We have a shot at a framework tender from an electricity network company. After storms their line crews want to send a long-range FPV quadcopter along rural lines. They fit their own motors, flight boards and battery, so they buy the frame from us with a digital video set and two antennas already mounted. Call it 400 a year. The tender wants every piece available as a spare, and a crew must be able to mend crash damage in the field with hand keys. It's a mid-priced product: cost matters, but not at the expense of getting home.

It flies 8-inch propellers pulling up to 20 N each, a six-cell 22.2 V pack of up to 0.9 kg, and a 160 g action camera on the usual two-finger M5 mount, tilting back to 45 degrees. It pulls up at 5 g. No motor should lift more than 5 mm at full thrust. Frame, video set and antennas together stay under 450 g. With antennas and propellers off, it goes in a case 400 x 300 x 80 mm inside. Motors have cross-shaped bases with M3 holes on 16 to 19 mm circles; the boards are 30.5 mm square, M3. The pilot's camera is 19 mm wide (some are 20) with M2 side screws. It must tilt from level to 35 degrees up and see no propeller across a view 100 degrees wide. The video unit is 32.5 x 30.5 x 14.5 mm, 17 W, with M2 threads on a 25.5 mm square. Its two 150 mm SMA antennas should point at least 50 degrees apart. Leave a place for a 25 x 25 x 8 mm control receiver and its T-shaped antenna.

We're a small machining and printing shop. There's no money for moulds, and we don't stock carbon sheet, so design around that.

## Design

**What flight puts on the frame**

Four rotors at 20 N give 80 N, which is 5 g on a 1.6 kg aircraft, so full thrust and the pull-up are one load case. The pack then presses on its plate with 0.9 × 9.8 × 5 = 44 N, and the action camera pulls with 0.16 × 9.8 × 5 = 7.8 N. The arms decide the structure; the camera view and the case decide the plan.

**Spreading the rotors between view and case**

A square X is the obvious layout. With a 367 mm diagonal and the lens about 20 mm ahead of the front rotor axes, the propeller discs begin 48 degrees off the camera's axis, a 96 degree view. Opening the square until the view reaches 100 degrees makes it about 302 mm long over the arm tips, too long for the case.

I use the case's width instead. The front rotors stand 306 apart, the rear ones 280, with 221 between front and rear. The discs now start 56 degrees off axis at the worst tilt. On each side the front and rear 203 mm discs clear each other by 18 mm. The rear discs stay 38 mm from the centre line, where the top plate reaches at most 23.5.

**Four arms or one plate**

Cutting arms and floor from one sheet saves screws, but one broken arm then scraps the whole floor. Separate arms answer the field-repair demand. Each is symmetrical about its own axis, so left and right are one spare: two kinds of arm in all.

**Stiffness without carbon**

The rear arm is the longer, with 148 mm free beyond its clamp. As a solid 11.5 × 5.5 aluminium bar it rises 20 × 148³ / (3 × 71,000 × 159) = 1.9 mm. Phenolic laminate has about a tenth of that stiffness and would rise some 19 mm, so the arms are aluminium. I choose 7075-T6 over 6061 because it takes a harder knock before it stays bent.

Pockets 4 mm deep in the underside save about 23 g over the four arms. The worst section is at the front arm's innermost pocket: 20 N × 102 mm gives about 76 MPa, against a yield near 500. With pockets and plate flex included, I estimate 1.8 mm of lift at the front pads and 3.0 at the rear.

**Holding the roots**

The arms lie on the bottom plate and under an X-shaped plate, with three M3 screws each. The front screws are 12 apart and the rear ones 15, in step with arm length, so the outermost screw sees the same lever force on both: 20 × 148 / 24 and 20 × 185 / 30 are each 123 N. The X plate takes this bending and holds the pressed-in nuts, so it is 2.5 mm 6061. That this is thick enough isn't shown: alone, with 14 mm left beside an inner nut, it would see 20 × 185 / 15 = 250 MPa against a yield near 275. The share of arm and floor plate must be worked out before release. The bottom and top plates are 2.5 mm phenolic laminate, about half aluminium's density. The arm roots are mitred and butt on the centre line against swivelling.

The top plate spans 86 mm between columns under the pack. If all 44 N sat at mid-span, the 24 mm of material left between the openings would see 950 N mm / 25 mm³ = 38 MPa; cloth laminate stands roughly 100.

**Motor pads, braces and tips**

Each pad has four slots that cover the 16 to 19 mm circles. A 4 mm laminate brace ties the front and rear pads on each side, using the two inner slots. A printed guard snaps over the arm's end with a sole of the same 4 mm under the outer slots, so all four motor screws are M3 x 14. Its cap reaches in between the feet of a cross-shaped base.

**How tall the body is**

The tilting camera sets this. At 35 degrees up, its lower rear edge drops 11.8 mm below the tilt axis and the lens rim rises 13.5 above it. Columns 30 mm long, with the axis 14.5 above the floor, leave 2.7 mm below and 2.0 above. Eight turned aluminium columns carry the top plate.

**Mounts without moulds**

Seven shapes hold the cameras, video unit, receiver and antennas or guard the ends. At 400 sets a year with no moulds they are printed in PA12, and any springing parts are laid to bend along the layers. Most slide over the columns with 0.2 mm play and are shut in between the plates, which saves screws. A softer plastic would damp better, but nylon grips a pressed nut and keys the antenna jacks.

The jack seats are 3.7 mm thick. An 11.5 mm thread less the seat and a 2 mm nut leaves 5.8 mm, and an SMA plug needs 5.54. The antennas stand 59 degrees apart and lean back, crossing the rear propellers' edge about 60 mm above the arms.

**Leads**

The camera lead runs just under the top plate, leaving 15.8 mm above the stack nuts for boards. The supply lead ends in a free plug behind the stack. The antenna pigtails have a loop of slack, so their hood lifts off before they are unplugged.

**Assembly and a broken arm**

Build up from the bottom plate: arms, X plate and its screws from below, then braces, guards, bumper and columns. The camera goes into its mount, which slides down the front columns. The control antenna mount, video cradle and antenna hood follow at the tail, then the top plate, action camera mount, battery mat and antennas. The 2 mm mat would hold the pack only 0.35 mm above raised screw heads, and in a crash a head could pierce a cell and set the pack alight. So the four top plate screws behind the action camera mount sit in flat recesses 1.7 mm deep, with their heads just below the plate's face. Countersunk heads would wedge the laminate outwards, and at the tail the holes are centred only 4 mm from the edge. The 0.8 mm left under a head has π × 5.7 × 0.8 = 14 mm² to shear; with the whole 44 N on one screw that is 3 MPa, a small part of what the laminate stands. These four screws are tightened to only 0.3 N m. A crash can pull much harder than 44 N, so before any frame is released the recesses must be tested for pull-through and, at the tail, for splitting.

To change an arm, take off its motor and guard, free the brace, undo three root screws from below and draw the arm outwards. One of the three also carries the boards, so its nut above them comes off first, reached from the side. The top plate stays on.

**Check against the brief**

- Motor lift under 5 mm: estimated 3.0 at worst; to be tested.
- Under 450 g: my budget was 329 g. The pieces add up to about 370 g, because aluminium arms are heavy. Inside the limit; to be weighed.
- Case: met, about 348 × 267 × 56 mm.
- No propeller across 100 degrees: met, 112 at the worst tilt. At full tilt the corners of the frame's own nose come close to the picture's edge; to be tried with a camera.
- Pilot's camera tilt, 0 to 35 degrees: met as drawn, with nothing to spare; slot ends are the stops. A slot printed 0.1 mm short loses a degree, so the slots must be lengthened. A 20 mm body spreads the cheeks.
- Antennas 50 degrees apart: met, 59.
- Motor, board and video unit patterns: met, at 16 to 19, 30.5 and 25.5 mm. A full round motor base would not sit flat on the guard's cap.
- Pack and 5 g: met in the laminate plates. The top plate sees 38 MPa by the sum above. In the floor plate, 22 N at the second pair of columns and the action camera's 7.8 N act 35 and 60 mm ahead of the inner arm screws: 1,240 N mm over at least 28 mm of width is 42 MPa at most. Behind, 22 N at the tail columns acts 73 mm from a section 29 mm wide: 53 MPa, or about 60 with the video unit and antennas. Full thrust gives 5 g up to 1.63 kg, which leaves 0.2 kg for motors, propellers and boards; the buyer must tell us their weight.
- Action camera to 45 degrees: the gaps allow 60; to be tried with a camera.
- Video unit at 17 W: 13.5 mm of air above its fins; temperature in flight to be tested. In still air its 38 cm² would heat up by 17 / (10 × 0.0038) = 450 degrees, so on the ground it needs low power or a fan, which isn't in the model yet.
- Receiver and T antenna: both have a place. The tie slots reach 1.5 mm past a 25 mm receiver's edges, which lets the tie pass.
- Field repair with hand keys, and separate spares: met, provided that spare X plates and action camera mounts come with their nuts pressed in. An arm comes off with the top plate on; a new floor plate means taking the whole frame apart.
- Cost: not costed; machining, printing and bought parts must be priced before we bid.

I accept three weak spots. A crashed aluminium arm stays bent. The laminate plates are weaker than carbon. Until a motor is fitted, a pull of roughly 9 N (an estimate) takes a guard off.

design.py (build123d, millimetres) builds the pieces and their assembly, and ends with product, the parts list, where each made piece names the folder of its shop programs. Its other words: bodies: what moves as one, the first standing still; joins: how the copies of a body hold; joints: a tree, each at 0 in the pose drawn; holds_by: the pair that keeps a setting, or hand, or load; stops: copies that meet at the end of a range; cables: drawn only; order: each copy with the way it comes from, and how far; show: about six seconds of the product at work; comes_out: pulls right out; carries: the load of its use; yearly: how many are made in a year; spec: the ratings, loads, sizes and flows of such a product; tools: tool points with their payload. Part 1 of 2:

FILE: design.py
"""8-inch long-range FPV quadcopter frame, dressed with a digital video set and two antennas."""

from math import cos, degrees, radians, sin, tan

from build123d import *

# The origin lies under the middle of the board stack; the nose points to -y.
# Outlines are lists of corners (x, y, radius); half an outline is mirrored about the centre line.

ARM_ALLOY, ALLOY, LAMINATE = "aluminium 7075-T6", "aluminium 6061-T6", "phenolic laminate"
PRINTED = "PA12"
STAINLESS = "stainless steel 303"

# Sheets, columns and heights
PLATE_T, ARM_T, BRACE_T = 2.5, 5.5, 4
MAT_T = 2
COLUMN_D, COLUMN_L = 5.5, 30
COLUMN_THREAD_L, COLUMN_DRILL_L = 8, 10.5
BUTTON_D, BUTTON_H = 5.7, 1.65  # head of an ISO 7380 M3 screw
DECK_Z = BUTTON_H + BRACE_T  # top of the bottom plate: arms and columns stand on it
BOTTOM_Z = DECK_Z - PLATE_T
ARM_TOP_Z = DECK_Z + ARM_T
TOP_Z = DECK_Z + COLUMN_L
ROOF_Z = TOP_Z + PLATE_T

# Threads, holes and fits
M2, M3, M5 = 2, 3, 5
M3_TAP_DRILL, M5_TAP_DRILL, DRILL_POINT = 2.5, 4.2, 118
M2_HOLE, M3_HOLE, M5_HOLE, HEAD_RECESS_D = 2.2, 3.2, 5.3, 6.2
PRESS_NUT_HOLE = 4.25  # for an M3 broaching nut: 4.22 to 4.30
PRESS_NUT_D, PRESS_NUT_H, PRESS_NUT_SHANK_L = 5.56, 1.5, 1.5
PRESS_NUT_SHANK_D = 4.3  # the knurl's teeth, 4.68 across, cut into the plate and aren't drawn
PLAY, EDGE_BREAK, LEAD_IN = 0.2, 0.3, 0.4
PRESS_GRIP = 0.06  # of a knurled barrel in nylon
SLEEVE_BORE = COLUMN_D + PLAY  # a push fit

# Board patterns: 30.5 mm M3 main stack; 20 and 25.5 mm M2 and 30.5 mm M3 in the rear bay
STACK = 30.5
VIDEO_PATTERN, SMALL_PATTERN = 25.5, 20
BAY_Y = 80
NOSE_HOLES = [(10, -67), (10, -60)]

# Columns: the one on the +x side of each pair
NOSE_COLUMN, NECK_COLUMN, WAIST_COLUMN, TAIL_COLUMN = (13.25, -88.5), (14.5, -50.5), (15.5, 35.5), (14.25, 122)

# Arms: each starts at a stack screw; u runs along it and v across
FRONT = dict(root=(STACK / 2, -STACK / 2), angle=-21.5, length=148, screw_pitch=12, lobe=31, flutes=4)
REAR = dict(root=(STACK / 2, STACK / 2), angle=47.5, length=185, screw_pitch=15, lobe=37, flutes=3)
ARM_SCREWS = 3
ARM_SHANK_W, ARM_NECK_W = 11.5, 10
ROOT_W, ROOT_R, ROOT_GAP = 14, 3, 0.2  # the roots are mitred, and butt on the centre line
ROOT_HOLE_U, ROOT_HOLE_D = -8.5, 8
FLUTE_W, FLUTE_L, FLUTE_DEPTH, FLUTE_PITCH, FLUTE_END = 7, 22, 4, 24, 12  # pockets in the underside, from the pad inward
LOBE_W, LOBE_R = 13, 6

# Motor pad, about the rotor axis: four M3 slots for the 16 to 19 mm motor patterns
MOTOR_CIRCLES = (16, 19)
MOTOR_RELIEF_D = 6.5
MOTOR_SLOT_R, MOTOR_SLOT_L = sum(MOTOR_CIRCLES) / 4, (MOTOR_CIRCLES[1] - MOTOR_CIRCLES[0]) / 2
MOTOR_HOLE, MOTOR_SLOT = (r * cos(radians(45)) for r in (MOTOR_CIRCLES[1] / 2, MOTOR_SLOT_R))
PAD_EARS = [(-17, ARM_NECK_W / 2, 15), (-8, 10.5, 4), (0, 8.8, 8), (10, 11.2, 4)]
PAD_POINT = [(12.5, 5.2, 6), (18.5, 1.6, 1.5)]  # under the guard's cap
BRACE_W, BRACE_END_W, BRACE_END_R, BRACE_TAPER_L, BRACE_BLEND_R = 5.5, 8.5, 4.2, 10, 8

# Top plate and battery mat
TOP_NOSE = [(0, -85.5, 14), (10.5, -92.5, 3), (15.5, -94, 1.5), (18, -87, 5), (14.5, -77, 20)]
TOP_OUTLINE = [*TOP_NOSE, (15.5, -58, 40), (23.5, -34, 10), (19.5, -18, 50), (19, 14, 50), (23, 30, 8), (16.5, 45, 15),
               (17, 85, 100), (18.5, 126, 3.5), (10.5, 126, 3.5), (9.5, 114, 20), (4.5, 102.5, 4)]
MAT_OUTLINE = [(0, -50, 14), (14, -41, 20), (21, -22, 25), (18, -2, 60), (19.5, 22, 4), (11, 37, 2), (16, 45, 6),
               (16, 89, 3), (8.5, 89, 1.5), (6, 99, 6), (0, 102.5, 5)]
LEAVES = [((3, -36), (12, -26), 4), ((3.5, -21), (11, 10.5), 7), ((3, 59), (8.5, 77), 4.5)]  # tip, tip, width
TAIL_LEAF = ((0, 79.5), (0, 92), 5.5)
HEAD_SINK = 1.7  # recesses keep the four rear screw heads below the plate's face, away from the battery
LEAF_TIP_R = 1.3
VASE = [(0, 13.5, 8), (7.5, 17.5, 2.5), (3, 33, 30), (4.2, 51.5, 2), (0, 53, 4)]

# X plate and bottom plate
X_PLATE_NOSE = (0, -21.5, 30)
X_PLATE_WAIST = [(22, -12, 10), (21.5, 8, 18)]
X_PLATE_TAIL = (0, 13, 10)
CENTRE_HOLE_D = 12
BOTTOM_NOSE = [(0, -92, 15), (12, -95, 4), (17.5, -92, 4), (16.5, -57, 10)]
BOTTOM_NECK = [(19, -51, 4), (17.5, -45, 6), (19, -28, 12)]
BOTTOM_WAIST = [(24, -13, 10), (23.5, 11, 18)]
BOTTOM_HIP = (21, 31, 4)
BAY_HALF_W, BAY_EAR_X, BAY_EAR_L, BAY_EAR_R = 17, 19.5, 5, 4
BOTTOM_TAIL = [(18.5, 126.5, 4), (10, 126.5, 4), (0, 122, 12)]
NOSE_LEAF = ((0, -52), (0, -33), 7)
BAY_LEAVES = [((0, BAY_Y - 42), (0, BAY_Y - 20), 8), ((0, BAY_Y - 11), (0, BAY_Y + 11), 10), ((0, BAY_Y + 20), (0, BAY_Y + 37), 8)]

WASHER_D, WASHER_H, WASHER_CUP_D, WASHER_FLOOR = 8, 2, 6, 1  # under the arm screws

# Arm guard, about the rotor axis, from the arm's underside
GUARD_MOUTH_U, GUARD_BEVEL_Z, GUARD_CAP = 2, 1, 2.2
GUARD_SOLE = BRACE_T  # so that a motor's four screws have one length
GUARD_TREAD = [(GUARD_MOUTH_U, 11, 0), (8, 12.4, 5), (12.5, 8, 12), (18.2, 2.6, 2.5)]
GUARD_OUTLINE = [(GUARD_MOUTH_U, 11.5, 0), (8.5, 13, 5), (14, 8.4, 12), (21.7, 2.6, 3)]
GUARD_CROWN = [(GUARD_MOUTH_U, 10.5, 0), (8, 12, 5), (13.5, 7.4, 12), (20.6, 2.2, 2.5)]
CAP_FOOT = [(8, 15, 0), (11.3, 7.5, 2), (8.4, 0, 9)]  # the cap's inner edge, which reaches in between a motor's outer feet, under its bell
CAP_BRINK = [(12, 15, 0), (12.2, 7, 2), (8.8, 0, 9)]
GUARD_PLAY, GUARD_THROAT, GUARD_THROAT_U = 0.1, 20.4, 7  # each wing springs 0.3 over an ear, on ramps that a hand overcomes both ways
GUARD_LEAD_IN = 0.8  # on the sole
WING_SLIT_W, WING_SLIT_U, WING_SLIT_R, WING_SLIT_END = 0.8, 9.7, 4, (12.5, 4)  # frees each wing from the sole, all round the ear

# Nose bumper
BUMPER_OUTLINE = [(0, -94, 12), (9, -98, 8), (16.5, -96.5, 5), (20.5, -87, 8), (19.5, -80, 0)]
BUMPER_H, BUMPER_CHAMFER, BUMPER_BEVEL = 7.2, 1.2, 0.6
BUMPER_FLOOR = 1.2  # over the screw heads

# Flight camera (19 mm micro body, M2 side screws) and its mount
CAMERA_W, CAMERA_BACK, CAMERA_FRONT, CAMERA_CORNER = 19, 7, 5, 3
LENS_D, LENS_FRONT, BEZEL_D, GLASS_D, GLASS_RISE = 18, 11.5, 15, 12, 1.2
CAMERA_AT = (0, -80, DECK_Z + 14.5)
CAMERA_TILT, CAMERA_TILT_RANGE = 22, (0, 35)
CAMERA_THREAD_L = 4.5  # in brass inserts
M2_WASHER_D, M2_WASHER_T = 5, 0.3  # ISO 7089
WIDE_CAMERA_W, SWING_R = 20, 11  # cheeks and sleeves are relieved for the wider body
CHEEK_PAD = (9, 13)  # the ramped pads hold a 19 mm body, and a 20 mm one spreads the thin cheeks
SLEEVE_WINDOW, SLEEVE_WINDOW_BACK = (4.5, 18), 2.7  # each sleeve is open toward the camera, to this far behind its axis, and springs with its cheek
LOCK_R = 5.5  # from the pivot screw to the lock screw, which runs in an arc slot and clamps the tilt
CAMERA_SLEEVE_D = 8
RIB_W, RIB_Y = 4.5, -93
CHEEK_T = 2
CHEEK_EDGE = [(-3.5, -13, 3), (4.5, -6.5, 5), (4.5, 3, 5), (-3.5, 11, 3)]  # y and z from the tilt axis
SILL_Y, SILL_T, SILL_Z, SILL_DIP = -92, 2.5, DECK_Z + 8, 3.5

# Action camera mount: GoPro prongs, 3 mm middle prong and 3.2 mm gaps, 15 mm ends, M5 pivot
PIVOT_Y, PIVOT_Z = -75.5, ROOF_Z + 10.2
PRONG_T, PRONG_GAP, PRONG_R, PRONG_SPAN = 3, 3.2, 7.5, 19
PRONG_EDGE_R = 1.2
PRONG_FLANKS = (160, 35)  # the ways that the front and the rear flank face, from +y
FRONT_SWEEP, REAR_SWEEP, SIDE_SWEEP = (8, 8), (5.5, 12), (4.8, 5)  # hollow blends into the base: height of the knee, radius
PRONG_TOE_Y, PRONG_HEEL_Y, PRONG_HEEL_H = -92, -56, 2.7
PRONG_FOOT_X, PRONG_FOOT_H = 14.4, 2.9
PIVOT_HEAD_D, PIVOT_HEAD_SUNK = 9, 1
GAP_SILL_Z = ROOF_Z + 8.5
FINGER_ROOM_R, FINGER_RAMP = 7.7, 30  # the gaps' floors rise to the rear, and let a camera lean back by 60 degrees
SCOOP = [(-0.5, -88.2, 12), (3, -85.6, 9), (6, -84.7, 7), (9.5, -84.4, 6)]  # a tall arched hollow in the front face: height, y of its floor, radius
ACTION_BASE_T, ACTION_EDGE_R, ACTION_FLOOR = 3.4, 0.9, 2.2
ACTION_BOSS_D, ACTION_BOSS_H, DRIVER_ROOM_D = 9, 3.9, 13.2
ACTION_BASE_TAIL = [(14.5, -60, 20), (17, -50.5, 2), (9, -50.5, 2), (0, -54, 15)]
PIVOT_NUT_D, PIVOT_NUT_T = 11.5, 2
PIVOT_BARREL_D, PIVOT_BARREL_L = 7.5, 3

# Video unit (25.5 mm M2 pattern) and its cradle
VIDEO_L, VIDEO_W, VIDEO_H = 32.5, 30.5, 14.5
VIDEO_THREAD_L = 5
USB_AT, USB_C, CARD_AT, CARD_SLOT = (7, 5.5), (8.9, 3.2), (1, 10), (12, 1.2)  # in its side: (y, z), (width, height)
VIDEO_FINS, FIN_PITCH = 7, 3
SOCKET_Z, SOCKET_DEPTH = 9, 3
CAMERA_PLUG, POWER_SOCKET, UFL_D, UFL_X = (8, 2.4), (7, 3), 2, 4
PLUG_GRIP, UFL_GRIP = 0.04, 0.01  # the plugs are a push fit
STACK_PLUG_AT, SUPPLY_LOOP_R = (-8, 42), 7.5  # the supply lead's free plug waits behind the stack for the flight controller
CRADLE_FLOOR, CRADLE_PLAY, CRADLE_EDGE_R = 2, 0.25, 0.9
CRADLE_HOLE = 2.6  # ISO 273 coarse, for M2
VIDEO_Z = DECK_Z + CRADLE_FLOOR
SLEEVE_D, RING_H, RING_Z = 8, 5, DECK_Z + 14.3
CRADLE_X = VIDEO_W / 2 + CRADLE_PLAY  # the walls' inner faces
CRADLE_CORE_X = 16.9  # posts, hooks and floor reach this far into a wall
CRADLE_SIDE = [(19.4, WAIST_COLUMN[1], 0), (19.4, 42, 20), (17.6, 53, 20), (18.2, 62, 30), (18.2, 99, 30), (17.6, 109, 30),
               (18.15, TAIL_COLUMN[1], 0)]  # a wall's outer face, from ring to sleeve
CRADLE_INSIDE = [(CRADLE_X, TAIL_COLUMN[1], 0), (CRADLE_X, 60, 10), (15.2, 54, 10), (16.4, 43, 10), (16.4, WAIST_COLUMN[1], 0)]  # and back
POST_Y, POST_H, POST_X, POST_R, POST_TOP_R = 58, 21, 10.3, 2.5, 1.5  # the front posts wrap the unit's corners
HOOK_Y, HOOK_H, HOOK_T = 100.5, 20.3, 3  # the rear hooks stand behind it
HOOK = [(11.5, 0, 0.9), (11.5, 2, 0.9), (CRADLE_X, 3, 2), (CRADLE_X, 6, 0), (CRADLE_CORE_X, 6, 0), (CRADLE_CORE_X, 0, 0)]  # x, depth from its top
CRADLE_TOP = [(WAIST_COLUMN[1], 19, 0), (40.5, 19, 1.5), (40.5, 13, 2), (POST_Y, 13, 6), (POST_Y, POST_H, POST_TOP_R), (64, POST_H, 5),
              (68, 19.5, 8), (90, 19.5, 8), (94, HOOK_H, 5), (HOOK_Y, HOOK_H, 1.5), (HOOK_Y, 12, 2.5), (120.5, 12, 6), (120.5, 19, 0),
              (TAIL_COLUMN[1], 19, 0)]  # y, height over the deck
CRADLE_WINDOW = [(67.5, 15.3), (67.5, 8.2), (74.5, 8.2), (78.5, 4.2), (93.2, 4.2), (93.2, 15.3)]  # likewise; passes a 12.4 x 6.5 USB-C plug
WINDOW_R = 1.2
TAIL_SPLIT_Z = DECK_Z + 21.6  # the SMA mount sits on the cradle here
TAIL_HALF_W, TAIL_WALL_Y, PILLAR_TAPER = 16.5, 134, 9
POCKET_AT, POCKET_TILT = (0, 137, DECK_Z + 20.5), 21  # for a 25 x 25 x 8 satellite receiver
POCKET_W, POCKET_L, POCKET_H, POCKET_WALL = 31.5, 31.5, 11.5, 1.6
POCKET_LEAD_D, POCKET_LEAD_Z = 4, DECK_Z + 13.5  # for the receiver's lead
TIE_AT, TIE_SLOT = (13, 150), (2, 5)  # a cable tie through two slots in the floor holds the receiver

# Control antenna mount: a flat tongue that widens and thickens to a wedge, slotted for the arms of a T dipole
TONGUE_T, TONGUE_W = 2, 40
TONGUE_Y, TONGUE_KNEE_Y, WEDGE_Y, WEDGE_END_Y = 101, 127, 138.5, 147.5
WEDGE_DROP = 5.5
TONGUE_SIDE = [(TONGUE_Y, TONGUE_T, 0), (TONGUE_Y, 0, 0), (TONGUE_KNEE_Y, 0, 0), (WEDGE_Y, -2.4, 1), (WEDGE_Y, -WEDGE_DROP, 1.5),
               (WEDGE_END_Y, -WEDGE_DROP, 2.5), (144.5, 1.2, 0.5), (TONGUE_KNEE_Y, TONGUE_T, 0)]  # y, height over the deck
TONGUE_FORK = [(0, 130, 8), (10, 125, 2), (10, 118, 5), (14, TONGUE_Y, 0)]  # its inner edge
DIPOLE_AT, DIPOLE_SLOT, DIPOLE_SLOT_TILT = (142.6, DECK_Z - 2.1), (4.8, 2.3), 105
DIPOLE_NOTCH_W, DIPOLE_NOTCH_Y = 12, 137.5  # for the dipole's hub; its arms are threaded out from here

# SMA antenna mount and antennas: SMA, 1/4-36 thread in a 6.5 mm hole, 8 mm hexagons
ANTENNA_LEAN, ANTENNA_SPREAD = 43, 29.5
ARCH_AT, SEAT_X = (0, 134.5, ROOF_Z + 3), 13
ARCH_CROWN_W, ARCH_WALL, ARCH_LEG, ARCH_INNER_R = 13, 7.5, 2.5, 15
ARCH_FRONT, ARCH_BACK, ARCH_SKIN, ARCH_DEPTH, ARCH_BEVEL = 5.8, 6.2, 1.6, 32, 0.8
ARCH_LIP_Y = 128  # where the hood's back ends
SMA_D, SMA_PITCH, SMA_HOLE, SMA_AF = 6.35, 0.706, 6.5, 8
SEAT_T = 3.7  # between the nut and the jack's hexagon, which is keyed in the rest of the wall; leaves the 5.54 of MIL-STD-348 free for a plug
JACK_THREAD_L, JACK_HEX_T, JACK_NUT_T = 11.5, 4, 2
FERRULE_D, FERRULE_L, JACK_SLEEVE_D, JACK_SLEEVE_L = 4.2, 2, 3.2, 6.5
PLUG_Z, PLUG_HEX_Z, PLUG_TOP_Z = 2.5, 5.5, 11.5
BOOT = [(3.3, PLUG_TOP_Z), (3.3, 13.5), (3.1, 14), (3.1, 21.5), (2.7, 22.5), (2.7, 25), (2.3, 26), (2.3, 29)]  # radius, height
STEM_D = 3.6
CAP_Z, CAP_D, CAP_H, CAP_R, CAP_NECK_D, CAP_NECK_H = 141, 16.5, 19, 4, 6.5, 2
CAP_WALL, ELEMENT_D, ELEMENT_T = 1, 13, 1

ON_BASE = (Align.CENTER, Align.CENTER, Align.MIN)
UNDER_BASE = (Align.CENTER, Align.CENTER, Align.MAX)


def rounded(corners):
    """The face inside a ring of corners (x, y, radius)."""
    with BuildSketch() as sketch:
        Polygon(*[c[:2] for c in corners], align=None)
        for x, y, r in corners:
            if r:
                fillet(sketch.vertices().sort_by_distance((x, y, 0))[0], r)
    return sketch.sketch


def both_sides(half):
    return [*half, *[(-x, y, r) for x, y, r in reversed(half) if x]]


def both_edges(half):
    return [*[(u, -v, r) for u, v, r in half if v], *reversed(half)]


def pair(*points):
    return [(side * x, y) for x, y in points for side in (1, -1)]


def square(pitch, y=0):
    return pair((pitch / 2, y - pitch / 2), (pitch / 2, y + pitch / 2))


def level(z):
    return Plane.XY.offset(z)


def drill_point(d):
    return d / 2 / tan(radians(DRILL_POINT / 2))


def on_arm(arm, u, v=0):
    """Plan position of a point u along an arm on the +x side, and v across it."""
    a, (x, y) = radians(arm["angle"]), arm["root"]
    return x + u * cos(a) - v * sin(a), y + u * sin(a) + v * cos(a)


def flutes(arm):
    """The middles of the pockets under an arm."""
    return [(arm["length"] - FLUTE_END - FLUTE_L / 2 - k * FLUTE_PITCH, 0) for k in range(arm["flutes"])]


def lobe(arm):
    return [(*on_arm(arm, arm["lobe"], side * LOBE_W / 2), LOBE_R) for side in (-1, 1)]


def leaf(start, end, width):
    """Corners of a leaf-shaped opening: two long arcs that meet in round tips."""
    a, b = Vector(start), Vector(end)
    along, middle = (b - a).normalized(), (a + b) / 2
    across, reach = Vector(-along.Y, along.X), (b - a).length / 2 - LEAF_TIP_R
    flank_r = (reach**2 + width**2 / 4 - LEAF_TIP_R**2) / (width - 2 * LEAF_TIP_R)
    slope = reach / (flank_r - LEAF_TIP_R)
    tip, waist = along * (reach + LEAF_TIP_R / slope), across * (width / 2 - flank_r + flank_r / (1 - slope**2) ** 0.5)
    ring = [(middle - tip, LEAF_TIP_R), (middle - waist, 0.9 * flank_r), (middle + tip, LEAF_TIP_R), (middle + waist, 0.9 * flank_r)]
    return [(p.X, p.Y, r) for p, r in ring]


STACK_SCREWS = pair(FRONT["root"], REAR["root"])
LOBE_SCREWS = pair(*[on_arm(arm, k * arm["screw_pitch"]) for arm in (FRONT, REAR) for k in range(1, ARM_SCREWS)])
BRACE_SCREWS = [on_arm(arm, arm["length"] - MOTOR_HOLE, side * MOTOR_HOLE) for arm in (FRONT, REAR) for side in (-1, 1)]
BRACE_SLOTS = [Location(on_arm(arm, arm["length"] - MOTOR_SLOT, side * MOTOR_SLOT), arm["angle"] - side * 45) for arm in (FRONT, REAR) for side in (-1, 1)]
COLUMNS = pair(NOSE_COLUMN, NECK_COLUMN, WAIST_COLUMN, TAIL_COLUMN)
VIDEO_SCREWS = square(VIDEO_PATTERN, BAY_Y)
LOCK_ANGLE = radians(sum(CAMERA_TILT_RANGE) / 2)  # the lock screw is under the pivot at half tilt
CAMERA_SCREWS = [(side, y, z) for y, z in ((0, 0), (LOCK_R * sin(LOCK_ANGLE), -LOCK_R * cos(LOCK_ANGLE))) for side in (1, -1)]
TOP_OPENINGS = [*[leaf((side * a[0], a[1]), (side * b[0], b[1]), w) for a, b, w in LEAVES for side in (1, -1)],
                leaf(*TAIL_LEAF), both_sides(VASE)]
BAY_EARS = [(x, y + step, BAY_EAR_R) for y in (BAY_Y - STACK / 2, BAY_Y + STACK / 2)
            for x, step in ((BAY_HALF_W, -BAY_EAR_L), (BAY_EAR_X, 0), (BAY_HALF_W, BAY_EAR_L))]
BOTTOM_OUTLINE = [*BOTTOM_NOSE, *BOTTOM_NECK, *lobe(FRONT), *BOTTOM_WAIST, *lobe(REAR), BOTTOM_HIP, *BAY_EARS, *BOTTOM_TAIL]
POCKET = Plane(POCKET_AT, x_dir=(1, 0, 0), z_dir=(0, sin(radians(POCKET_TILT)), cos(radians(POCKET_TILT))))
ARCH = Plane(ARCH_AT, x_dir=(1, 0, 0), z_dir=(0, -sin(radians(ANTENNA_LEAN)), cos(radians(ANTENNA_LEAN))))
SEATS = [ARCH.location * Location((side * SEAT_X, 0, 0), (-90, side * ANTENNA_SPREAD, 0)) for side in (1, -1)]


# Flat pieces


def arm_blank(arm):
    """An arm about its stack screw; left and right are one piece."""
    length, angle = arm["length"], radians(abs(arm["angle"]))
    point_u = (ROOT_GAP / 2 - arm["root"][0]) / cos(angle)
    edge = [(point_u, 0, ROOT_R), (point_u + ROOT_W / 2 * tan(angle), ROOT_W / 2, ROOT_R), (arm["lobe"], ARM_SHANK_W / 2, 100),
            *[(length + u, v, r) for u, v, r in PAD_EARS + PAD_POINT]]
    with BuildPart() as part:
        with BuildSketch():
            add(rounded(both_edges(edge)))
            with Locations((ROOT_HOLE_U, 0)):
                Circle(ROOT_HOLE_D / 2, mode=Mode.SUBTRACT)
            with Locations([(k * arm["screw_pitch"], 0) for k in range(ARM_SCREWS)]):
                Circle(M3_HOLE / 2, mode=Mode.SUBTRACT)
            with Locations((length, 0)):
                Circle(MOTOR_RELIEF_D / 2, mode=Mode.SUBTRACT)
                with PolarLocations(MOTOR_SLOT_R, 4, start_angle=45):
                    SlotCenterToCenter(MOTOR_SLOT_L, M3_HOLE, mode=Mode.SUBTRACT)
        extrude(amount=ARM_T)
        with BuildSketch():
            with Locations(flutes(arm)):
                SlotOverall(FLUTE_L, FLUTE_W)
        extrude(amount=FLUTE_DEPTH, mode=Mode.SUBTRACT)
    return part.part


def make_front_arm():
    return arm_blank(FRONT)


def make_rear_arm():
    return arm_blank(REAR)


def make_brace():
    """A strip with a bent tab at each end, slotted like the two inner motor holes of a front and of a rear arm."""
    front_end, front_knee, rear_knee, rear_end = (slot.position for slot in BRACE_SLOTS)
    corners = []
    for end, knee, far in ((front_end, front_knee, rear_knee), (rear_end, rear_knee, front_knee)):
        out, along = (end - knee).normalized() * BRACE_END_W / 2, (far - knee).normalized()
        tab, strip = Vector(-out.Y, out.X), Vector(along.Y, -along.X) * BRACE_W / 2
        neck, halfway = knee + along * BRACE_TAPER_L, (tab.normalized() + strip.normalized()).normalized()
        mitre = halfway * tab.length / halfway.dot(tab.normalized())
        corners += [(neck - strip, BRACE_BLEND_R), (knee - mitre, BRACE_BLEND_R), (end + out - tab, BRACE_END_R),
                    (end + out + tab, BRACE_END_R), (knee + mitre, BRACE_BLEND_R), (neck + strip, BRACE_BLEND_R)]
    with BuildPart() as part:
        with BuildSketch():
            add(rounded([(p.X, p.Y, r) for p, r in corners]))
            with Locations(BRACE_SLOTS):
                SlotCenterToCenter(MOTOR_SLOT_L, M3_HOLE, mode=Mode.SUBTRACT)
        extrude(amount=BRACE_T)
    return part.part


def make_bottom_plate():
    with BuildPart() as part:
        with BuildSketch():
            add(rounded(both_sides(BOTTOM_OUTLINE)))
            for opening in (NOSE_LEAF, *BAY_LEAVES):
                add(rounded(leaf(*opening)), mode=Mode.SUBTRACT)
            Circle(CENTRE_HOLE_D / 2, mode=Mode.SUBTRACT)
            with Locations(*STACK_SCREWS, *LOBE_SCREWS, *COLUMNS, *square(STACK, BAY_Y)):
                Circle(M3_HOLE / 2, mode=Mode.SUBTRACT)
            with Locations(*VIDEO_SCREWS, *square(SMALL_PATTERN, BAY_Y), *pair(*NOSE_HOLES)):
                Circle(M2_HOLE / 2, mode=Mode.SUBTRACT)
        extrude(amount=PLATE_T)
    return part.part


def make_x_plate():
    with BuildPart() as part:
        with BuildSketch():
            add(rounded(both_sides([X_PLATE_NOSE, *lobe(FRONT), *X_PLATE_WAIST, *lobe(REAR), X_PLATE_TAIL])))
            Circle(CENTRE_HOLE_D / 2, mode=Mode.SUBTRACT)
            with Locations(*STACK_SCREWS, *LOBE_SCREWS):
                Circle(PRESS_NUT_HOLE / 2, mode=Mode.SUBTRACT)
        extrude(amount=PLATE_T)
    return part.part


def make_top_plate():
    with BuildPart() as part:
        with BuildSketch():
            add(rounded(both_sides(TOP_OUTLINE)))
            for opening in TOP_OPENINGS:
                add(rounded(opening), mode=Mode.SUBTRACT)
            with Locations(COLUMNS):
                Circle(M3_HOLE / 2, mode=Mode.SUBTRACT)
        extrude(amount=PLATE_T)
        with Locations([(x, y, PLATE_T) for x, y in COLUMNS[4:]]):
            Cylinder(HEAD_RECESS_D / 2, HEAD_SINK, align=UNDER_BASE, mode=Mode.SUBTRACT)
    return part.part


def make_battery_mat():
    with BuildPart() as part:
        with BuildSketch():
            add(rounded(both_sides(MAT_OUTLINE)))
            for opening in TOP_OPENINGS:
                add(rounded(opening), mode=Mode.SUBTRACT)
        extrude(amount=MAT_T)
    return part.part


# Turned pieces


def make_column():
    """A knurled pillar, tapped M3 at both ends."""
    hole = [(0, 0), (M3 / 2, 0), (M3 / 2, COLUMN_THREAD_L), (M3_TAP_DRILL / 2, COLUMN_THREAD_L),
            (M3_TAP_DRILL / 2, COLUMN_DRILL_L), (0, COLUMN_DRILL_L + drill_point(M3_TAP_DRILL))]
    with BuildPart() as part:
        Cylinder(COLUMN_D / 2, COLUMN_L, align=ON_BASE)
        chamfer(part.edges().filter_by(GeomType.CIRCLE), EDGE_BREAK)
        with BuildSketch(Plane.XZ):
            Polygon(*hole, align=None)
            Polygon(*[(r, COLUMN_L - z) for r, z in reversed(hole)], align=None)
        revolve(axis=Axis.Z, mode=Mode.SUBTRACT)
    return part.part


def make_arm_washer():
    """A cup that spreads the screw's load on the plate and shields its head."""
    with BuildPart() as part:
        Cylinder(WASHER_D / 2, WASHER_H, align=ON_BASE)
        chamfer(part.edges().sort_by(Axis.Z)[-1], EDGE_BREAK)
        with Locations((0, 0, WASHER_H)):
            CounterBoreHole(M3_HOLE / 2, WASHER_CUP_D / 2, WASHER_H - WASHER_FLOOR)
    return part.part


def make_pivot_nut():
    """A round M5 nut, knurled on rim and barrel; the barrel is pressed into the prong, and the screw draws the flange tight."""
    with BuildPart() as part:
        Cylinder(PIVOT_NUT_D / 2, PIVOT_NUT_T, align=ON_BASE)
        Cylinder(PIVOT_BARREL_D / 2, PIVOT_BARREL_L, align=UNDER_BASE)
        rims = part.edges().filter_by(GeomType.CIRCLE).sort_by(Axis.Z)
        chamfer([rims[0], rims[-1]], LEAD_IN)
        Hole(M5 / 2)
    return part.part


# Printed pieces


def sleeve_bores(columns, z, height):
    """Bores that push over the columns, with a lead-in at the lower end."""
    with BuildPart() as bores:
        with Locations([(x, y, z) for x, y in columns]):
            Cylinder(SLEEVE_BORE / 2, height, align=ON_BASE)
            Cone(SLEEVE_BORE / 2 + EDGE_BREAK, SLEEVE_BORE / 2, EDGE_BREAK, align=ON_BASE)
    return bores.part


def make_arm_guard():
    """A boot with a raised cap over the pad's point, and two wings that snap over its ears. A motor's outer screws pass through the sole."""
    rim, top, slit_v = ARM_T + 2 * GUARD_PLAY, ARM_T + GUARD_CAP, (GUARD_THROAT - WING_SLIT_W) / 2
    with BuildPart() as part:
        for z, outline in ((-GUARD_SOLE, GUARD_TREAD), (GUARD_BEVEL_Z, GUARD_OUTLINE), (rim, GUARD_OUTLINE), (top, GUARD_CROWN)):
            with BuildSketch(level(z)):
                add(rounded(both_edges(outline)))
        loft(ruled=True)
        for z, edge in ((rim, CAP_FOOT), (top, CAP_BRINK)):
            with BuildSketch(level(z)):
                add(rounded(both_edges([(0, edge[0][1], 0), *edge])))
        loft(ruled=True, mode=Mode.SUBTRACT)
        with BuildSketch():
            add(rounded(both_edges(PAD_EARS[1:] + PAD_POINT)))
            offset(amount=GUARD_PLAY)
            Rectangle(2 * GUARD_THROAT_U, GUARD_THROAT)
        extrude(amount=rim, mode=Mode.SUBTRACT)
        with BuildSketch():
            with PolarLocations(MOTOR_SLOT_R, 2, start_angle=-45, angular_range=180):
                SlotCenterToCenter(MOTOR_SLOT_L, M3_HOLE)
            Circle(MOTOR_RELIEF_D / 2)
            with BuildLine(mode=Mode.PRIVATE) as slit:
                FilletPolyline((0, slit_v), (WING_SLIT_U, slit_v), WING_SLIT_END, radius=WING_SLIT_R)
            mirror(SlotArc(slit.wire(), WING_SLIT_W), about=Plane.XZ)
        extrude(amount=-GUARD_SOLE, mode=Mode.SUBTRACT)
        mouth = part.faces().group_by(Axis.X)[0].edges()
        chamfer(mouth.filter_by(Axis.Y).filter_by_position(Axis.Z, -PLAY, PLAY), GUARD_LEAD_IN)
    return part.part


def make_nose_bumper():
    """A shoe round the bottom plate's nose, held by the two front column screws."""
    rear_y = BUMPER_OUTLINE[-1][1]
    with BuildPart() as part:
        with BuildSketch():
            add(rounded(both_sides(BUMPER_OUTLINE)))
        extrude(amount=BUMPER_H)
        for face, size in ((0, BUMPER_CHAMFER), (-1, BUMPER_BEVEL)):
            chamfer([e for e in part.faces().sort_by(Axis.Z)[face].edges() if e.center().Y < rear_y - 1], size)
        with BuildSketch(level(BOTTOM_Z)):
            add(rounded(both_sides(BOTTOM_NOSE)))
            offset(amount=PLAY)
        extrude(amount=BUMPER_H, mode=Mode.SUBTRACT)
        with Locations([Location((x, y, 0), (180, 0, 0)) for x, y in pair(NOSE_COLUMN)]):
            CounterBoreHole(M3_HOLE / 2, HEAD_RECESS_D / 2, BOTTOM_Z - BUMPER_FLOOR, depth=BOTTOM_Z)
    return part.part


def make_camera_mount():
    """Two sleeves on the front columns, joined by a sill, with a cheek behind each for the camera."""
    (column_x, column_y), (_, pivot_y, pivot_z), inner = NOSE_COLUMN, CAMERA_AT, CAMERA_W / 2
    web_y, (low, high), relief = pivot_y + CHEEK_EDGE[0][0], CAMERA_TILT_RANGE, WIDE_CAMERA_W / 2
    sweep = high - low - degrees((M2_HOLE - M2) / LOCK_R)
    with BuildPart() as part:
        with BuildSketch(level(DECK_Z)):
            with Locations(NOSE_COLUMN):
                Circle(CAMERA_SLEEVE_D / 2)
            add(rounded([(inner, column_y, 0), (inner, SILL_Y, 0), (inner + RIB_W / 2, RIB_Y, 1), (inner + RIB_W, RIB_Y, 1),
                         (inner + RIB_W, column_y, 0)]))
        extrude(amount=COLUMN_L)
        with BuildSketch(Plane.YZ.offset(inner)):
            add(rounded([(column_y, DECK_Z, 0), (web_y, DECK_Z, 0), *[(pivot_y + y, pivot_z + z, r) for y, z, r in CHEEK_EDGE],
                         (web_y, TOP_Z, 0), (column_y, TOP_Z, 0)]))
        cheek = extrude(amount=CHEEK_T)
        with BuildSketch(Plane.YZ):
            with Locations((pivot_y, pivot_z)):
                Circle(SWING_R)
        extrude(amount=relief, mode=Mode.SUBTRACT)
        with BuildSketch(Plane.YZ.offset(relief)):
            with Locations((pivot_y, pivot_z - LOCK_R / 2)):
                RectangleRounded(*CHEEK_PAD, 2)
        add(extrude(amount=inner - relief, taper=45, mode=Mode.PRIVATE) & cheek)
        with BuildSketch(Plane.YZ):
            with Locations((column_y + SLEEVE_WINDOW_BACK, pivot_z)):
                RectangleRounded(*SLEEVE_WINDOW, 2, align=(Align.MAX, Align.CENTER))
        extrude(amount=column_x, mode=Mode.SUBTRACT)
        with BuildSketch(Plane.YZ):
            with BuildLine(mode=Mode.PRIVATE) as track:
                CenterArc((0, 0), LOCK_R, -90 - sweep / 2, sweep)
            with Locations((pivot_y, pivot_z)):
                Circle(M2_HOLE / 2)
                SlotArc(track.edge(), M2_HOLE)
        extrude(amount=inner + CHEEK_T, mode=Mode.SUBTRACT)
        mirror(about=Plane.YZ)
        with BuildSketch(Plane.XZ.offset(-SILL_Y)):
            with BuildLine():
                Polyline((-inner, SILL_Z), (-inner, DECK_Z), (inner, DECK_Z), (inner, SILL_Z))
                ThreePointArc((inner, SILL_Z), (0, SILL_Z - SILL_DIP), (-inner, SILL_Z))
            make_face()
        extrude(amount=SILL_T, dir=(0, 1, 0))
        add(sleeve_bores(pair(NOSE_COLUMN), DECK_Z, COLUMN_L), mode=Mode.SUBTRACT)
    return part.part


def flank_y(facing, z):
    """Where the prongs' flank that faces that way passes the height z."""
    return PIVOT_Y + (PRONG_R + (PIVOT_Z - z) * sin(facing)) / cos(facing)


def prong_block():
    """The prongs before their gaps are cut; front, back and sides sweep out into the base."""
    front, rear = map(radians, PRONG_FLANKS)
    apex, foot_z = PRONG_R / cos((front - rear) / 2), ROOF_Z + PRONG_FOOT_H
    crown = (PIVOT_Y + apex * cos((front + rear) / 2), PIVOT_Z + apex * sin((front + rear) / 2), PRONG_R)
    front_knee, rear_knee = ((flank_y(a, ROOF_Z + h), ROOF_Z + h, r) for a, (h, r) in ((front, FRONT_SWEEP), (rear, REAR_SWEEP)))
    with BuildPart() as block:
        with BuildSketch(Plane.YZ):
            add(rounded([(PRONG_TOE_Y, ROOF_Z, 0), (PRONG_HEEL_Y, ROOF_Z, 0), (PRONG_HEEL_Y, ROOF_Z + PRONG_HEEL_H, 0), rear_knee, crown, front_knee]))
        extrude(amount=PRONG_SPAN, both=True)
        with BuildSketch(Plane.XZ.offset(-PIVOT_Y)):
            add(rounded(both_sides([(PRONG_FOOT_X, ROOF_Z, 0), (PRONG_FOOT_X, foot_z, 0), (PRONG_SPAN / 2, ROOF_Z + SIDE_SWEEP[0], SIDE_SWEEP[1]),
                                    (PRONG_SPAN / 2, PIVOT_Z + 2 * PRONG_R, 0)])))
        extrude(amount=3 * PRONG_R, both=True, mode=Mode.INTERSECT)
        fillet(block.edges().filter_by(lambda e: abs(e.center().X) > 1 and e.center().Z > PIVOT_Z), PRONG_EDGE_R)
    return block.part


def make_action_mount():
    """Three prongs that blend into a base which follows the top plate's nose, with an arched scoop in front."""
    wall_y, floor_z, far, ramp = PIVOT_Y - FINGER_ROOM_R, PIVOT_Z - FINGER_ROOM_R, 3 * PRONG_R, radians(FINGER_RAMP)
    ramp_y = PIVOT_Y + FINGER_ROOM_R * tan(ramp / 2)
    with BuildPart() as part:
        with BuildSketch(level(ROOF_Z)) as base:
            add(rounded(both_sides([*TOP_NOSE, *ACTION_BASE_TAIL])))
        extrude(amount=ACTION_BASE_T)
        fillet(part.faces().sort_by(Axis.Z)[-1].edges(), ACTION_EDGE_R)
        with BuildPart():
            add(prong_block())
            with Locations([(x, y, ROOF_Z + ACTION_BASE_T - ACTION_EDGE_R) for x, y in pair(NOSE_COLUMN)]):
                Cylinder(DRIVER_ROOM_D / 2, far, align=ON_BASE, mode=Mode.SUBTRACT)
            extrude(base.sketch, amount=far, mode=Mode.INTERSECT)
        for height, y, r in SCOOP:
            with BuildSketch(level(ROOF_Z + height)):
                with Locations(Location((0, y - r), -90)):
                    Circle(r)
        loft(mode=Mode.SUBTRACT)
        with BuildPart() as bosses:
            with Locations([(x, y, ROOF_Z) for x, y in pair(NECK_COLUMN)]):
                Cylinder(ACTION_BOSS_D / 2, ACTION_BOSS_H, align=ON_BASE)
            fillet(bosses.edges().group_by(Axis.Z)[-1], LEAD_IN)
        with BuildSketch(Plane.XZ.offset(-PIVOT_Y)):
            with Locations(pair(((PRONG_T + PRONG_GAP) / 2, GAP_SILL_Z + far / 2))):
                SlotOverall(far, PRONG_GAP, rotation=90)
        extrude(amount=far, mode=Mode.SUBTRACT)
        with BuildSketch(Plane.YZ.offset(PRONG_T / 2), Plane.YZ.offset(-PRONG_T / 2 - PRONG_GAP)):
            add(rounded([(wall_y, PIVOT_Z + far, 0), (wall_y, floor_z, PRONG_R), (ramp_y, floor_z, PRONG_R),
                         (ramp_y + far, floor_z + far * tan(ramp), 0)]))
        extrude(amount=PRONG_GAP, dir=(1, 0, 0), mode=Mode.SUBTRACT)
        with Locations(Location((PIVOT_HEAD_SUNK - PRONG_SPAN / 2, PIVOT_Y, PIVOT_Z), (0, -90, 0))):
            Cylinder(PIVOT_HEAD_D / 2, far, align=ON_BASE, mode=Mode.SUBTRACT)
            Hole(M5_HOLE / 2)
        with Locations(Location((PRONG_SPAN / 2, PIVOT_Y, PIVOT_Z), (0, 90, 0))):
            Cylinder(PIVOT_NUT_D / 2 + PLAY, far, align=ON_BASE, mode=Mode.SUBTRACT)
            Cylinder((PIVOT_BARREL_D - PRESS_GRIP) / 2, PIVOT_BARREL_L + PLAY, align=UNDER_BASE, mode=Mode.SUBTRACT)
        with Locations([(x, y, ROOF_Z + ACTION_BOSS_H) for x, y in pair(NOSE_COLUMN, NECK_COLUMN)]):
            CounterBoreHole(M3_HOLE / 2, HEAD_RECESS_D / 2, ACTION_BOSS_H - ACTION_FLOOR)
    return part.part


def tail_pillar():
    """The section of a tail sleeve, faired into the wall behind it."""
    (tail_x, tail_y), lean = TAIL_COLUMN, radians(PILLAR_TAPER)
    with BuildSketch() as pillar:
        with Locations(TAIL_COLUMN):
            Circle(SLEEVE_D / 2)
        Polygon((tail_x, tail_y), (tail_x + SLEEVE_D / 2 * cos(lean), tail_y + SLEEVE_D / 2 * sin(lean)), (TAIL_HALF_W, TAIL_WALL_Y),
                (TAIL_HALF_W - ARCH_LEG, TAIL_WALL_Y), align=None)
    return pillar.sketch


def cradle_wall():
    """The +x wall: a flowing strip from the waist ring to the tail sleeve, cut to its side outline, with its outer edges rounded."""
    (waist_x, waist_y), (_, tail_y) = WAIST_COLUMN, TAIL_COLUMN
    outline = [*CRADLE_TOP, (tail_y, 0, 0), (waist_y, 0, 0)]
    with BuildPart() as wall:
        with BuildSketch(level(DECK_Z)):
            add(rounded(CRADLE_SIDE + CRADLE_INSIDE))
        extrude(amount=COLUMN_L)
        with BuildSketch(Plane.YZ):
            add(rounded([(y, DECK_Z + z, r) for y, z, r in outline]))
            add(rounded([(y, DECK_Z + z, WINDOW_R) for y, z in CRADLE_WINDOW]), mode=Mode.SUBTRACT)
        extrude(amount=2 * waist_x, mode=Mode.INTERSECT)
        rims = wall.faces().filter_by(lambda face: abs(face.normal_at().X) < 0.01 and face.center().Z > DECK_Z + 1)
        rims = rims.filter_by_position(Axis.Y, waist_y + 1, tail_y - 1)
        fillet(rims.edges().filter_by(lambda edge: edge.bounding_box().min.X > CRADLE_CORE_X), CRADLE_EDGE_R)
    return wall.part


def make_video_cradle():
    """A tray for the video unit between the four rear columns, with the satellite receiver's pocket at its tail."""
    front, rear = BAY_Y - VIDEO_L / 2 - CRADLE_PLAY, BAY_Y + VIDEO_L / 2 + CRADLE_PLAY
    with BuildPart() as part:
        add(cradle_wall())
        with BuildPart() as post:
            with BuildSketch(level(DECK_Z)):
                add(rounded([(POST_X, front, POST_R), (POST_X, POST_Y, POST_R), (CRADLE_CORE_X, POST_Y, 0), (CRADLE_CORE_X, front, 0)]))
            extrude(amount=POST_H)
            fillet(post.faces().sort_by(Axis.Z)[-1].edges().sort_by(Axis.X)[:-1], POST_TOP_R)
        with BuildSketch(Plane.XZ.offset(-rear)):
            add(rounded([(x, DECK_Z + HOOK_H - depth, r) for x, depth, r in HOOK]))
        extrude(amount=HOOK_T, dir=(0, 1, 0))
        with BuildSketch(level(DECK_Z)):
            with Locations((0, POST_Y + POST_R)):
                Rectangle(CRADLE_CORE_X, rear - POST_Y - POST_R, align=(Align.MIN, Align.MIN))
            with Locations(VIDEO_SCREWS):
                Circle(CRADLE_HOLE / 2, mode=Mode.SUBTRACT)
            add(rounded(leaf(*BAY_LEAVES[1])), mode=Mode.SUBTRACT)
        extrude(amount=CRADLE_FLOOR)
        with Locations((*WAIST_COLUMN, RING_Z)):
            Cylinder(SLEEVE_D / 2, RING_H, align=ON_BASE)
        with BuildSketch(level(DECK_Z)):
            add(tail_pillar())
        extrude(amount=TAIL_SPLIT_Z - DECK_Z)
        with Locations((0, TONGUE_Y - PLAY, DECK_Z)):
            Box(TONGUE_W, 2 * POCKET_L, TONGUE_T, align=(Align.CENTER, Align.MIN, Align.MIN), mode=Mode.SUBTRACT)
        with BuildPart():
            with Locations(POCKET * Location((0, POCKET_L, 0))):
                Box(POCKET_W / 2, 2 * POCKET_L, POCKET_H, align=(Align.MIN, Align.MAX, Align.MAX))
            split(bisect_by=Plane.XZ.offset(POCKET_WALL - TAIL_WALL_Y), keep=Keep.BOTTOM)
            split(bisect_by=level(TAIL_SPLIT_Z), keep=Keep.BOTTOM)
        with BuildPart(mode=Mode.SUBTRACT):
            with Locations(POCKET * Location((0, POCKET_L - POCKET_WALL, POCKET_WALL))):
                Box(POCKET_W / 2 - POCKET_WALL, 2 * POCKET_L, POCKET_H, align=(Align.MIN, Align.MAX, Align.MAX))
            split(bisect_by=Plane.XZ.offset(-TAIL_WALL_Y), keep=Keep.BOTTOM)
        with Locations((*TIE_AT, DECK_Z)):
            Box(*TIE_SLOT, COLUMN_L, align=ON_BASE, mode=Mode.SUBTRACT)
        mirror(about=Plane.YZ)
        with Locations(Location((0, TAIL_WALL_Y, POCKET_LEAD_Z), (90, 0, 0))):
            Cylinder(POCKET_LEAD_D / 2, 3 * POCKET_WALL, mode=Mode.SUBTRACT)
        add(sleeve_bores(pair(WAIST_COLUMN), DECK_Z, COLUMN_L), mode=Mode.SUBTRACT)
        add(sleeve_bores(pair(TAIL_COLUMN), DECK_Z + TONGUE_T, COLUMN_L), mode=Mode.SUBTRACT)
    return part.part


def make_control_antenna_mount():
    """A flat tongue on the two tail columns, under the cradle, that ends in a slotted wedge for the radio's T dipole."""
    tail_x, tail_y = TAIL_COLUMN
    outer = tail_x + SLEEVE_D / 2
    edge = [(outer, TONGUE_Y, 0), (outer, tail_y, 10), (TONGUE_W / 2, WEDGE_Y, 0), (TONGUE_W / 2, WEDGE_END_Y, 0)]
    notch = [(DIPOLE_NOTCH_W / 2, WEDGE_END_Y, 0), (DIPOLE_NOTCH_W / 2, DIPOLE_NOTCH_Y, 1)]
    with BuildPart() as part:
        with BuildSketch(Plane.YZ):
            add(rounded([(y, DECK_Z + z, r) for y, z, r in TONGUE_SIDE]))
            with Locations(DIPOLE_AT):
                SlotOverall(*DIPOLE_SLOT, rotation=DIPOLE_SLOT_TILT, mode=Mode.SUBTRACT)
        extrude(amount=TONGUE_W / 2, both=True)
        with BuildSketch():
            add(rounded(both_sides([*TONGUE_FORK, *edge, *notch])))
        extrude(amount=DECK_Z + TONGUE_T, mode=Mode.INTERSECT)
        add(sleeve_bores(pair(TAIL_COLUMN), DECK_Z, TONGUE_T), mode=Mode.SUBTRACT)
    return part.part


def hood_hollow():
    """The outline of the room under the hood, in the hood's plane."""
    slope, inner = tan(radians(ANTENNA_SPREAD)), TAIL_COLUMN[0] - SLEEVE_D / 2
    drop = ARCH_WALL / cos(radians(ANTENNA_SPREAD))
    return rounded(both_sides([(inner, -ARCH_DEPTH, 0), (inner, (SEAT_X - inner) * slope - drop, 0), (0, SEAT_X * slope - drop, ARCH_INNER_R)]))


def jack_pocket():
    """The room under a seat that grips the flats of the jack's hexagon."""
    with BuildPart() as pocket:
        with BuildSketch(level(-SEAT_T)):
            RegularPolygon((SMA_AF + PLAY) / 2, 6, major_radius=False)
        extrude(amount=-JACK_THREAD_L)
    return pocket.part

def make_sma_mount():
    """A hood that leans back from two sleeves on the tail columns, with an SMA seat in each shoulder."""
    (tail_x, tail_y), slope = TAIL_COLUMN, tan(radians(ANTENNA_SPREAD))
    inner = tail_x - SLEEVE_D / 2
    with BuildPart() as part:
        with BuildSketch(ARCH.offset(-ARCH_BACK)):
            add(rounded(both_sides([(TAIL_HALF_W, -ARCH_DEPTH, 0), (TAIL_HALF_W, (SEAT_X - TAIL_HALF_W) * slope, 0),
                                    (ARCH_CROWN_W / 2, (SEAT_X - ARCH_CROWN_W / 2) * slope, 3)])))
        extrude(amount=ARCH_BACK + ARCH_FRONT)
        chamfer(part.faces().sort_by(Axis(ARCH.origin, ARCH.z_dir))[-1].edges(), ARCH_BEVEL)
        split(bisect_by=level(TAIL_SPLIT_Z))
        split(bisect_by=Plane.XZ.offset(-tail_y), keep=Keep.BOTTOM)
        with Locations((0, tail_y, TOP_Z)):
            Box(3 * TAIL_HALF_W, SLEEVE_D + 2 * EDGE_BREAK, COLUMN_L, align=ON_BASE, mode=Mode.SUBTRACT)
        with BuildSketch(level(TAIL_SPLIT_Z)):
            add(tail_pillar())
            mirror(about=Plane.YZ)
        extrude(amount=TOP_Z - TAIL_SPLIT_Z)
        with BuildSketch(ARCH.offset(ARCH_SKIN - ARCH_BACK)):
            add(hood_hollow())
        extrude(amount=ARCH_BACK + ARCH_FRONT, mode=Mode.SUBTRACT)
        with Locations((0, ARCH_LIP_Y, TAIL_SPLIT_Z)):
            Box(2 * inner, SLEEVE_D, ARCH_SKIN, align=(Align.CENTER, Align.MAX, Align.MIN), mode=Mode.SUBTRACT)
        with Locations(SEATS):
            add(jack_pocket(), mode=Mode.SUBTRACT)
            Cylinder(SMA_HOLE / 2, SEAT_T, align=UNDER_BASE, mode=Mode.SUBTRACT)
        add(sleeve_bores(pair(TAIL_COLUMN), TAIL_SPLIT_Z, TOP_Z - TAIL_SPLIT_Z), mode=Mode.SUBTRACT)
    return part.part


# Bought parts


def screw_shank(d, length):
    with BuildPart() as shank:
        Cylinder(d / 2, length, align=UNDER_BASE)
        chamfer(shank.edges().sort_by(Axis.Z)[0], 0.12 * d)
    return shank.part


def make_button_screw(length, d=M3, head_d=BUTTON_D, head_h=BUTTON_H, key=2):
    """ISO 7380"""
    with BuildPart() as part:
        with BuildSketch(Plane.XZ):
            with BuildLine():
                Polyline((0.6 * key, head_h), (0, head_h), (0, 0), (head_d / 2, 0), (head_d / 2, 0.15 * head_h))
                RadiusArc((head_d / 2, 0.15 * head_h), (0.6 * key, head_h), -0.55 * head_d)
            make_face()
        revolve(axis=Axis.Z)
        add(screw_shank(d, length))
        with BuildSketch(level(head_h)):
            RegularPolygon(key / 2, 6, major_radius=False)
        extrude(amount=-0.65 * head_h, mode=Mode.SUBTRACT)
    return part.part


def make_cap_screw(d, length, head_d, key):
    """ISO 4762"""
    with BuildPart() as part:
        Cylinder(head_d / 2, d, align=ON_BASE)
        chamfer(part.edges().sort_by(Axis.Z)[-1], 0.1 * d)
        add(screw_shank(d, length))
        with BuildSketch(level(d)):
            RegularPolygon(key / 2, 6, major_radius=False)
        extrude(amount=-0.55 * d, mode=Mode.SUBTRACT)
    return part.part


def hexagon(across_flats, height, z=0):
    """A hexagon with its corners turned off, as on a nut."""
    with BuildPart() as part:
        Cylinder(across_flats / 2 / cos(radians(30)), height, align=ON_BASE)
        chamfer(part.edges().filter_by(GeomType.CIRCLE), 0.06 * across_flats)
        with BuildSketch():
            RegularPolygon(across_flats / 2 - 0.001, 6, major_radius=False, rotation=30)
        extrude(amount=height, mode=Mode.INTERSECT)
    return Pos(0, 0, z) * part.part


def make_nut(d, across_flats, height):
    with BuildPart() as part:
        add(hexagon(across_flats, height))
        Hole(d / 2)
    return part.part


def make_press_nut():
    """A broaching nut, as PEM KF2-M3."""
    with BuildPart() as part:
        Cylinder(PRESS_NUT_D / 2, PRESS_NUT_H, align=ON_BASE)
        Cylinder(PRESS_NUT_SHANK_D / 2, PRESS_NUT_SHANK_L, align=UNDER_BASE)
        Hole(M3 / 2)
    return part.part


def make_camera_washer():
    """ISO 7089"""
    with BuildPart() as part:
        Cylinder(M2_WASHER_D / 2, M2_WASHER_T, align=ON_BASE)
        Hole(M2_HOLE / 2)
    return part.part


def make_camera():
    """About its tilt axis, looking along -y."""
    with BuildPart() as part:
        with BuildSketch(Plane.XZ.offset(-CAMERA_BACK)):
            RectangleRounded(CAMERA_W, CAMERA_W, CAMERA_CORNER)
        extrude(amount=CAMERA_BACK + CAMERA_FRONT)
        with BuildSketch():
            Polygon((0, -CAMERA_FRONT), (0, 1 - LENS_FRONT), (GLASS_D / 2, 1 - LENS_FRONT), (GLASS_D / 2 + 0.5, -LENS_FRONT), (BEZEL_D / 2 - 0.3, -LENS_FRONT),
                    (BEZEL_D / 2, 0.6 - LENS_FRONT), (BEZEL_D / 2 + 0.3, -LENS_FRONT), (LENS_D / 2 - 0.6, -LENS_FRONT), (LENS_D / 2, 0.8 - LENS_FRONT),
                    (LENS_D / 2, 4 - LENS_FRONT), (BEZEL_D / 2, 5 - LENS_FRONT), (BEZEL_D / 2, -CAMERA_FRONT), align=None)
        revolve(axis=Axis.Y)
        with Locations([Location((side * CAMERA_W / 2, y, z), (0, side * 90, 0)) for side, y, z in CAMERA_SCREWS]):
            Cylinder(M2 / 2, CAMERA_THREAD_L, align=UNDER_BASE, mode=Mode.SUBTRACT)
    return part.part


def make_lens():
    with BuildPart() as part:
        with BuildSketch():
            with BuildLine():
                Polyline((GLASS_D / 2, 1 - LENS_FRONT), (0, 1 - LENS_FRONT), (0, 1 - LENS_FRONT - GLASS_RISE))
                TangentArc((0, 1 - LENS_FRONT - GLASS_RISE), (GLASS_D / 2, 1 - LENS_FRONT), tangent=(1, 0))
            make_face()
        revolve(axis=Axis.Y)
    return part.part


def plug_section(width, height):
    """A plug's section, keyed by two cut corners."""
    return [(-width / 2, height / 2), (-width / 2, 0), (1 - width / 2, -height / 2), (width / 2 - 1, -height / 2), (width / 2, 0), (width / 2, height / 2)]


def make_video_unit():
    with BuildPart() as part:
        Box(VIDEO_W, VIDEO_L, VIDEO_H, align=ON_BASE)
        fillet(part.edges().filter_by(Axis.Z), 2)
        with BuildSketch(level(VIDEO_H)):
            with GridLocations(FIN_PITCH, 0, VIDEO_FINS, 1):
                SlotOverall(VIDEO_L - 8, FIN_PITCH / 2, rotation=90)
        extrude(amount=-1, mode=Mode.SUBTRACT)
        with BuildSketch(Plane.YZ.offset(VIDEO_W / 2)):
            with Locations(USB_AT):
                SlotOverall(*USB_C)
                Rectangle(USB_C[0] - 2, 0.7, mode=Mode.SUBTRACT)
            with Locations(CARD_AT):
                Rectangle(*CARD_SLOT)
        extrude(amount=-SOCKET_DEPTH, mode=Mode.SUBTRACT)
        with BuildSketch(Plane.XZ.offset(VIDEO_L / 2)):
            with Locations((0, SOCKET_Z)):
                Polygon(*plug_section(*CAMERA_PLUG), align=None)
            with Locations((0, SOCKET_Z / 2)):
                Polygon(*plug_section(*POWER_SOCKET), align=None)
        extrude(amount=-SOCKET_DEPTH, mode=Mode.SUBTRACT)
        with BuildSketch(Plane.XZ.offset(-VIDEO_L / 2)):
            with Locations(pair((UFL_X, SOCKET_Z))):
                Circle(UFL_D / 2)
        extrude(amount=SOCKET_DEPTH, mode=Mode.SUBTRACT)
        with Locations(square(VIDEO_PATTERN)):
            Cylinder(M2 / 2, VIDEO_THREAD_L, align=ON_BASE, mode=Mode.SUBTRACT)
    return part.part


def make_keyed_plug(socket):
    with BuildPart() as part:
        with BuildSketch(Plane.XZ):
            Polygon(*plug_section(*[size + PLUG_GRIP for size in socket]), align=None)
        extrude(amount=SOCKET_DEPTH, both=True)
    return part.part


def make_pigtail_plug():
    with BuildPart() as part:
        Cylinder((UFL_D + UFL_GRIP) / 2, 2 * SOCKET_DEPTH, rotation=(90, 0, 0))
    return part.part


# Jack and antenna stand on their seat, along z


def make_sma_jack():
    with BuildPart() as part:
        add(hexagon(SMA_AF, JACK_HEX_T, -SEAT_T - JACK_HEX_T), rotation=(0, 0, 30))
        with Locations((0, 0, -SEAT_T)):
            Cylinder(SMA_D / 2, JACK_THREAD_L, align=ON_BASE)
            Cylinder(FERRULE_D / 2, JACK_HEX_T + FERRULE_L, align=UNDER_BASE)
    return part.part


def make_jack_sleeve():
    with BuildPart() as part:
        with Locations((0, 0, -SEAT_T - JACK_HEX_T - FERRULE_L)):
            Cylinder(JACK_SLEEVE_D / 2, JACK_SLEEVE_L, align=UNDER_BASE)
        chamfer(part.edges().sort_by(Axis.Z)[0], 0.7)
    return part.part


def make_antenna_plug():
    with BuildPart() as part:
        add(hexagon(SMA_AF, PLUG_TOP_Z - PLUG_HEX_Z, PLUG_HEX_Z))
        with Locations((0, 0, PLUG_Z)):
            Cylinder(SMA_AF / 2 - 0.1, PLUG_HEX_Z - PLUG_Z, align=ON_BASE)
        Cylinder(SMA_D / 2, JACK_THREAD_L - SEAT_T, align=ON_BASE, mode=Mode.SUBTRACT)
    return part.part


def make_antenna_boot():
    with BuildPart() as part:
        with BuildSketch(Plane.XZ):
            Polygon((STEM_D / 2, BOOT[0][1]), *BOOT, (STEM_D / 2, BOOT[-1][1]), align=None)
        revolve(axis=Axis.Z)
    return part.part


def make_antenna_stem():
    """Semi-rigid coaxial cable, with the circularly polarised element on its end."""
    with BuildPart() as part:
        with Locations((0, 0, PLUG_TOP_Z)):
            Cylinder(STEM_D / 2, CAP_Z + CAP_H / 2 - PLUG_TOP_Z, align=ON_BASE)
        with Locations((0, 0, CAP_Z + CAP_H / 2)):
            Cylinder(ELEMENT_D / 2, ELEMENT_T, align=ON_BASE)
    return part.part


def make_antenna_cap():
    radius, neck, shoulder, top = CAP_D / 2, CAP_NECK_D / 2, CAP_Z + CAP_NECK_H, CAP_Z + CAP_H
    with BuildPart() as part:
        with BuildSketch(Plane.XZ):
            add(rounded([(STEM_D / 2, CAP_Z, 0), (neck, CAP_Z, 0.5), (neck, shoulder, 1), (radius, shoulder + 1.5, CAP_R - 1), (radius, top - 0.5, CAP_R), (0, top, 0),
                         (0, top - CAP_WALL, 0), (radius - CAP_WALL, top - 0.5 - CAP_WALL, CAP_R - CAP_WALL),
                         (radius - CAP_WALL, shoulder + 1.5 + CAP_WALL, CAP_R - 2), (STEM_D / 2, shoulder + CAP_WALL, 0)]))
        revolve(axis=Axis.Z)
    return part.part


# Places

MIRRORED = Rot(0, 180, 0)  # a flat piece turned over to the -x side
FROM_BELOW = (180, 0, 0)
CAMERA_PLACE = Location(CAMERA_AT, (-CAMERA_TILT, 0, 0))
CHEEKS = [CAMERA_PLACE * Location((side * (CAMERA_W / 2 + CHEEK_T), y, z), (0, side * 90, 0)) for side, y, z in CAMERA_SCREWS]
SUPPLY_PLUGS = [Location((0, BAY_Y - VIDEO_L / 2, VIDEO_Z + SOCKET_Z / 2)),
                Location((*STACK_PLUG_AT, DECK_Z + (POWER_SOCKET[1] + PLUG_GRIP) / 2))]


def flat_pair(place, z, thickness):
    return [Pos(0, 0, z) * place, Pos(0, 0, z + thickness) * MIRRORED * place]


def arm_pair(arm, u=0):
    """The point u on the underside of the +x and of the -x arm, with x along the arm."""
    x, y = on_arm(arm, u)
    return [Location((x, y, DECK_Z), (0, 0, arm["angle"])), Location((-x, y, DECK_Z), (0, 0, 180 - arm["angle"]))]


def pads():
    """The rotor axes: front +x, front -x, rear +x, rear -x."""
    return [place for arm in (FRONT, REAR) for place in arm_pair(arm, arm["length"])]


def at(points, z, turn=(0, 0, 0)):
    return [Location((x, y, z), turn) for x, y in points]


if __name__ == "__main__":
    front_arm, rear_arm, brace, guard = make_front_arm(), make_rear_arm(), make_brace(), make_arm_guard()
    column, washer, press_nut, brace_nut = make_column(), make_arm_washer(), make_press_nut(), make_nut(M3, 5.5, 2.4)
    m3x8, m3x10, m3x12, m3x14, m3x30 = (make_button_screw(length) for length in (8, 10, 12, 14, 30))
    camera_screw, video_screw = make_cap_screw(M2, 6, 3.8, 1.5), make_cap_screw(M2, 8, 3.8, 1.5)
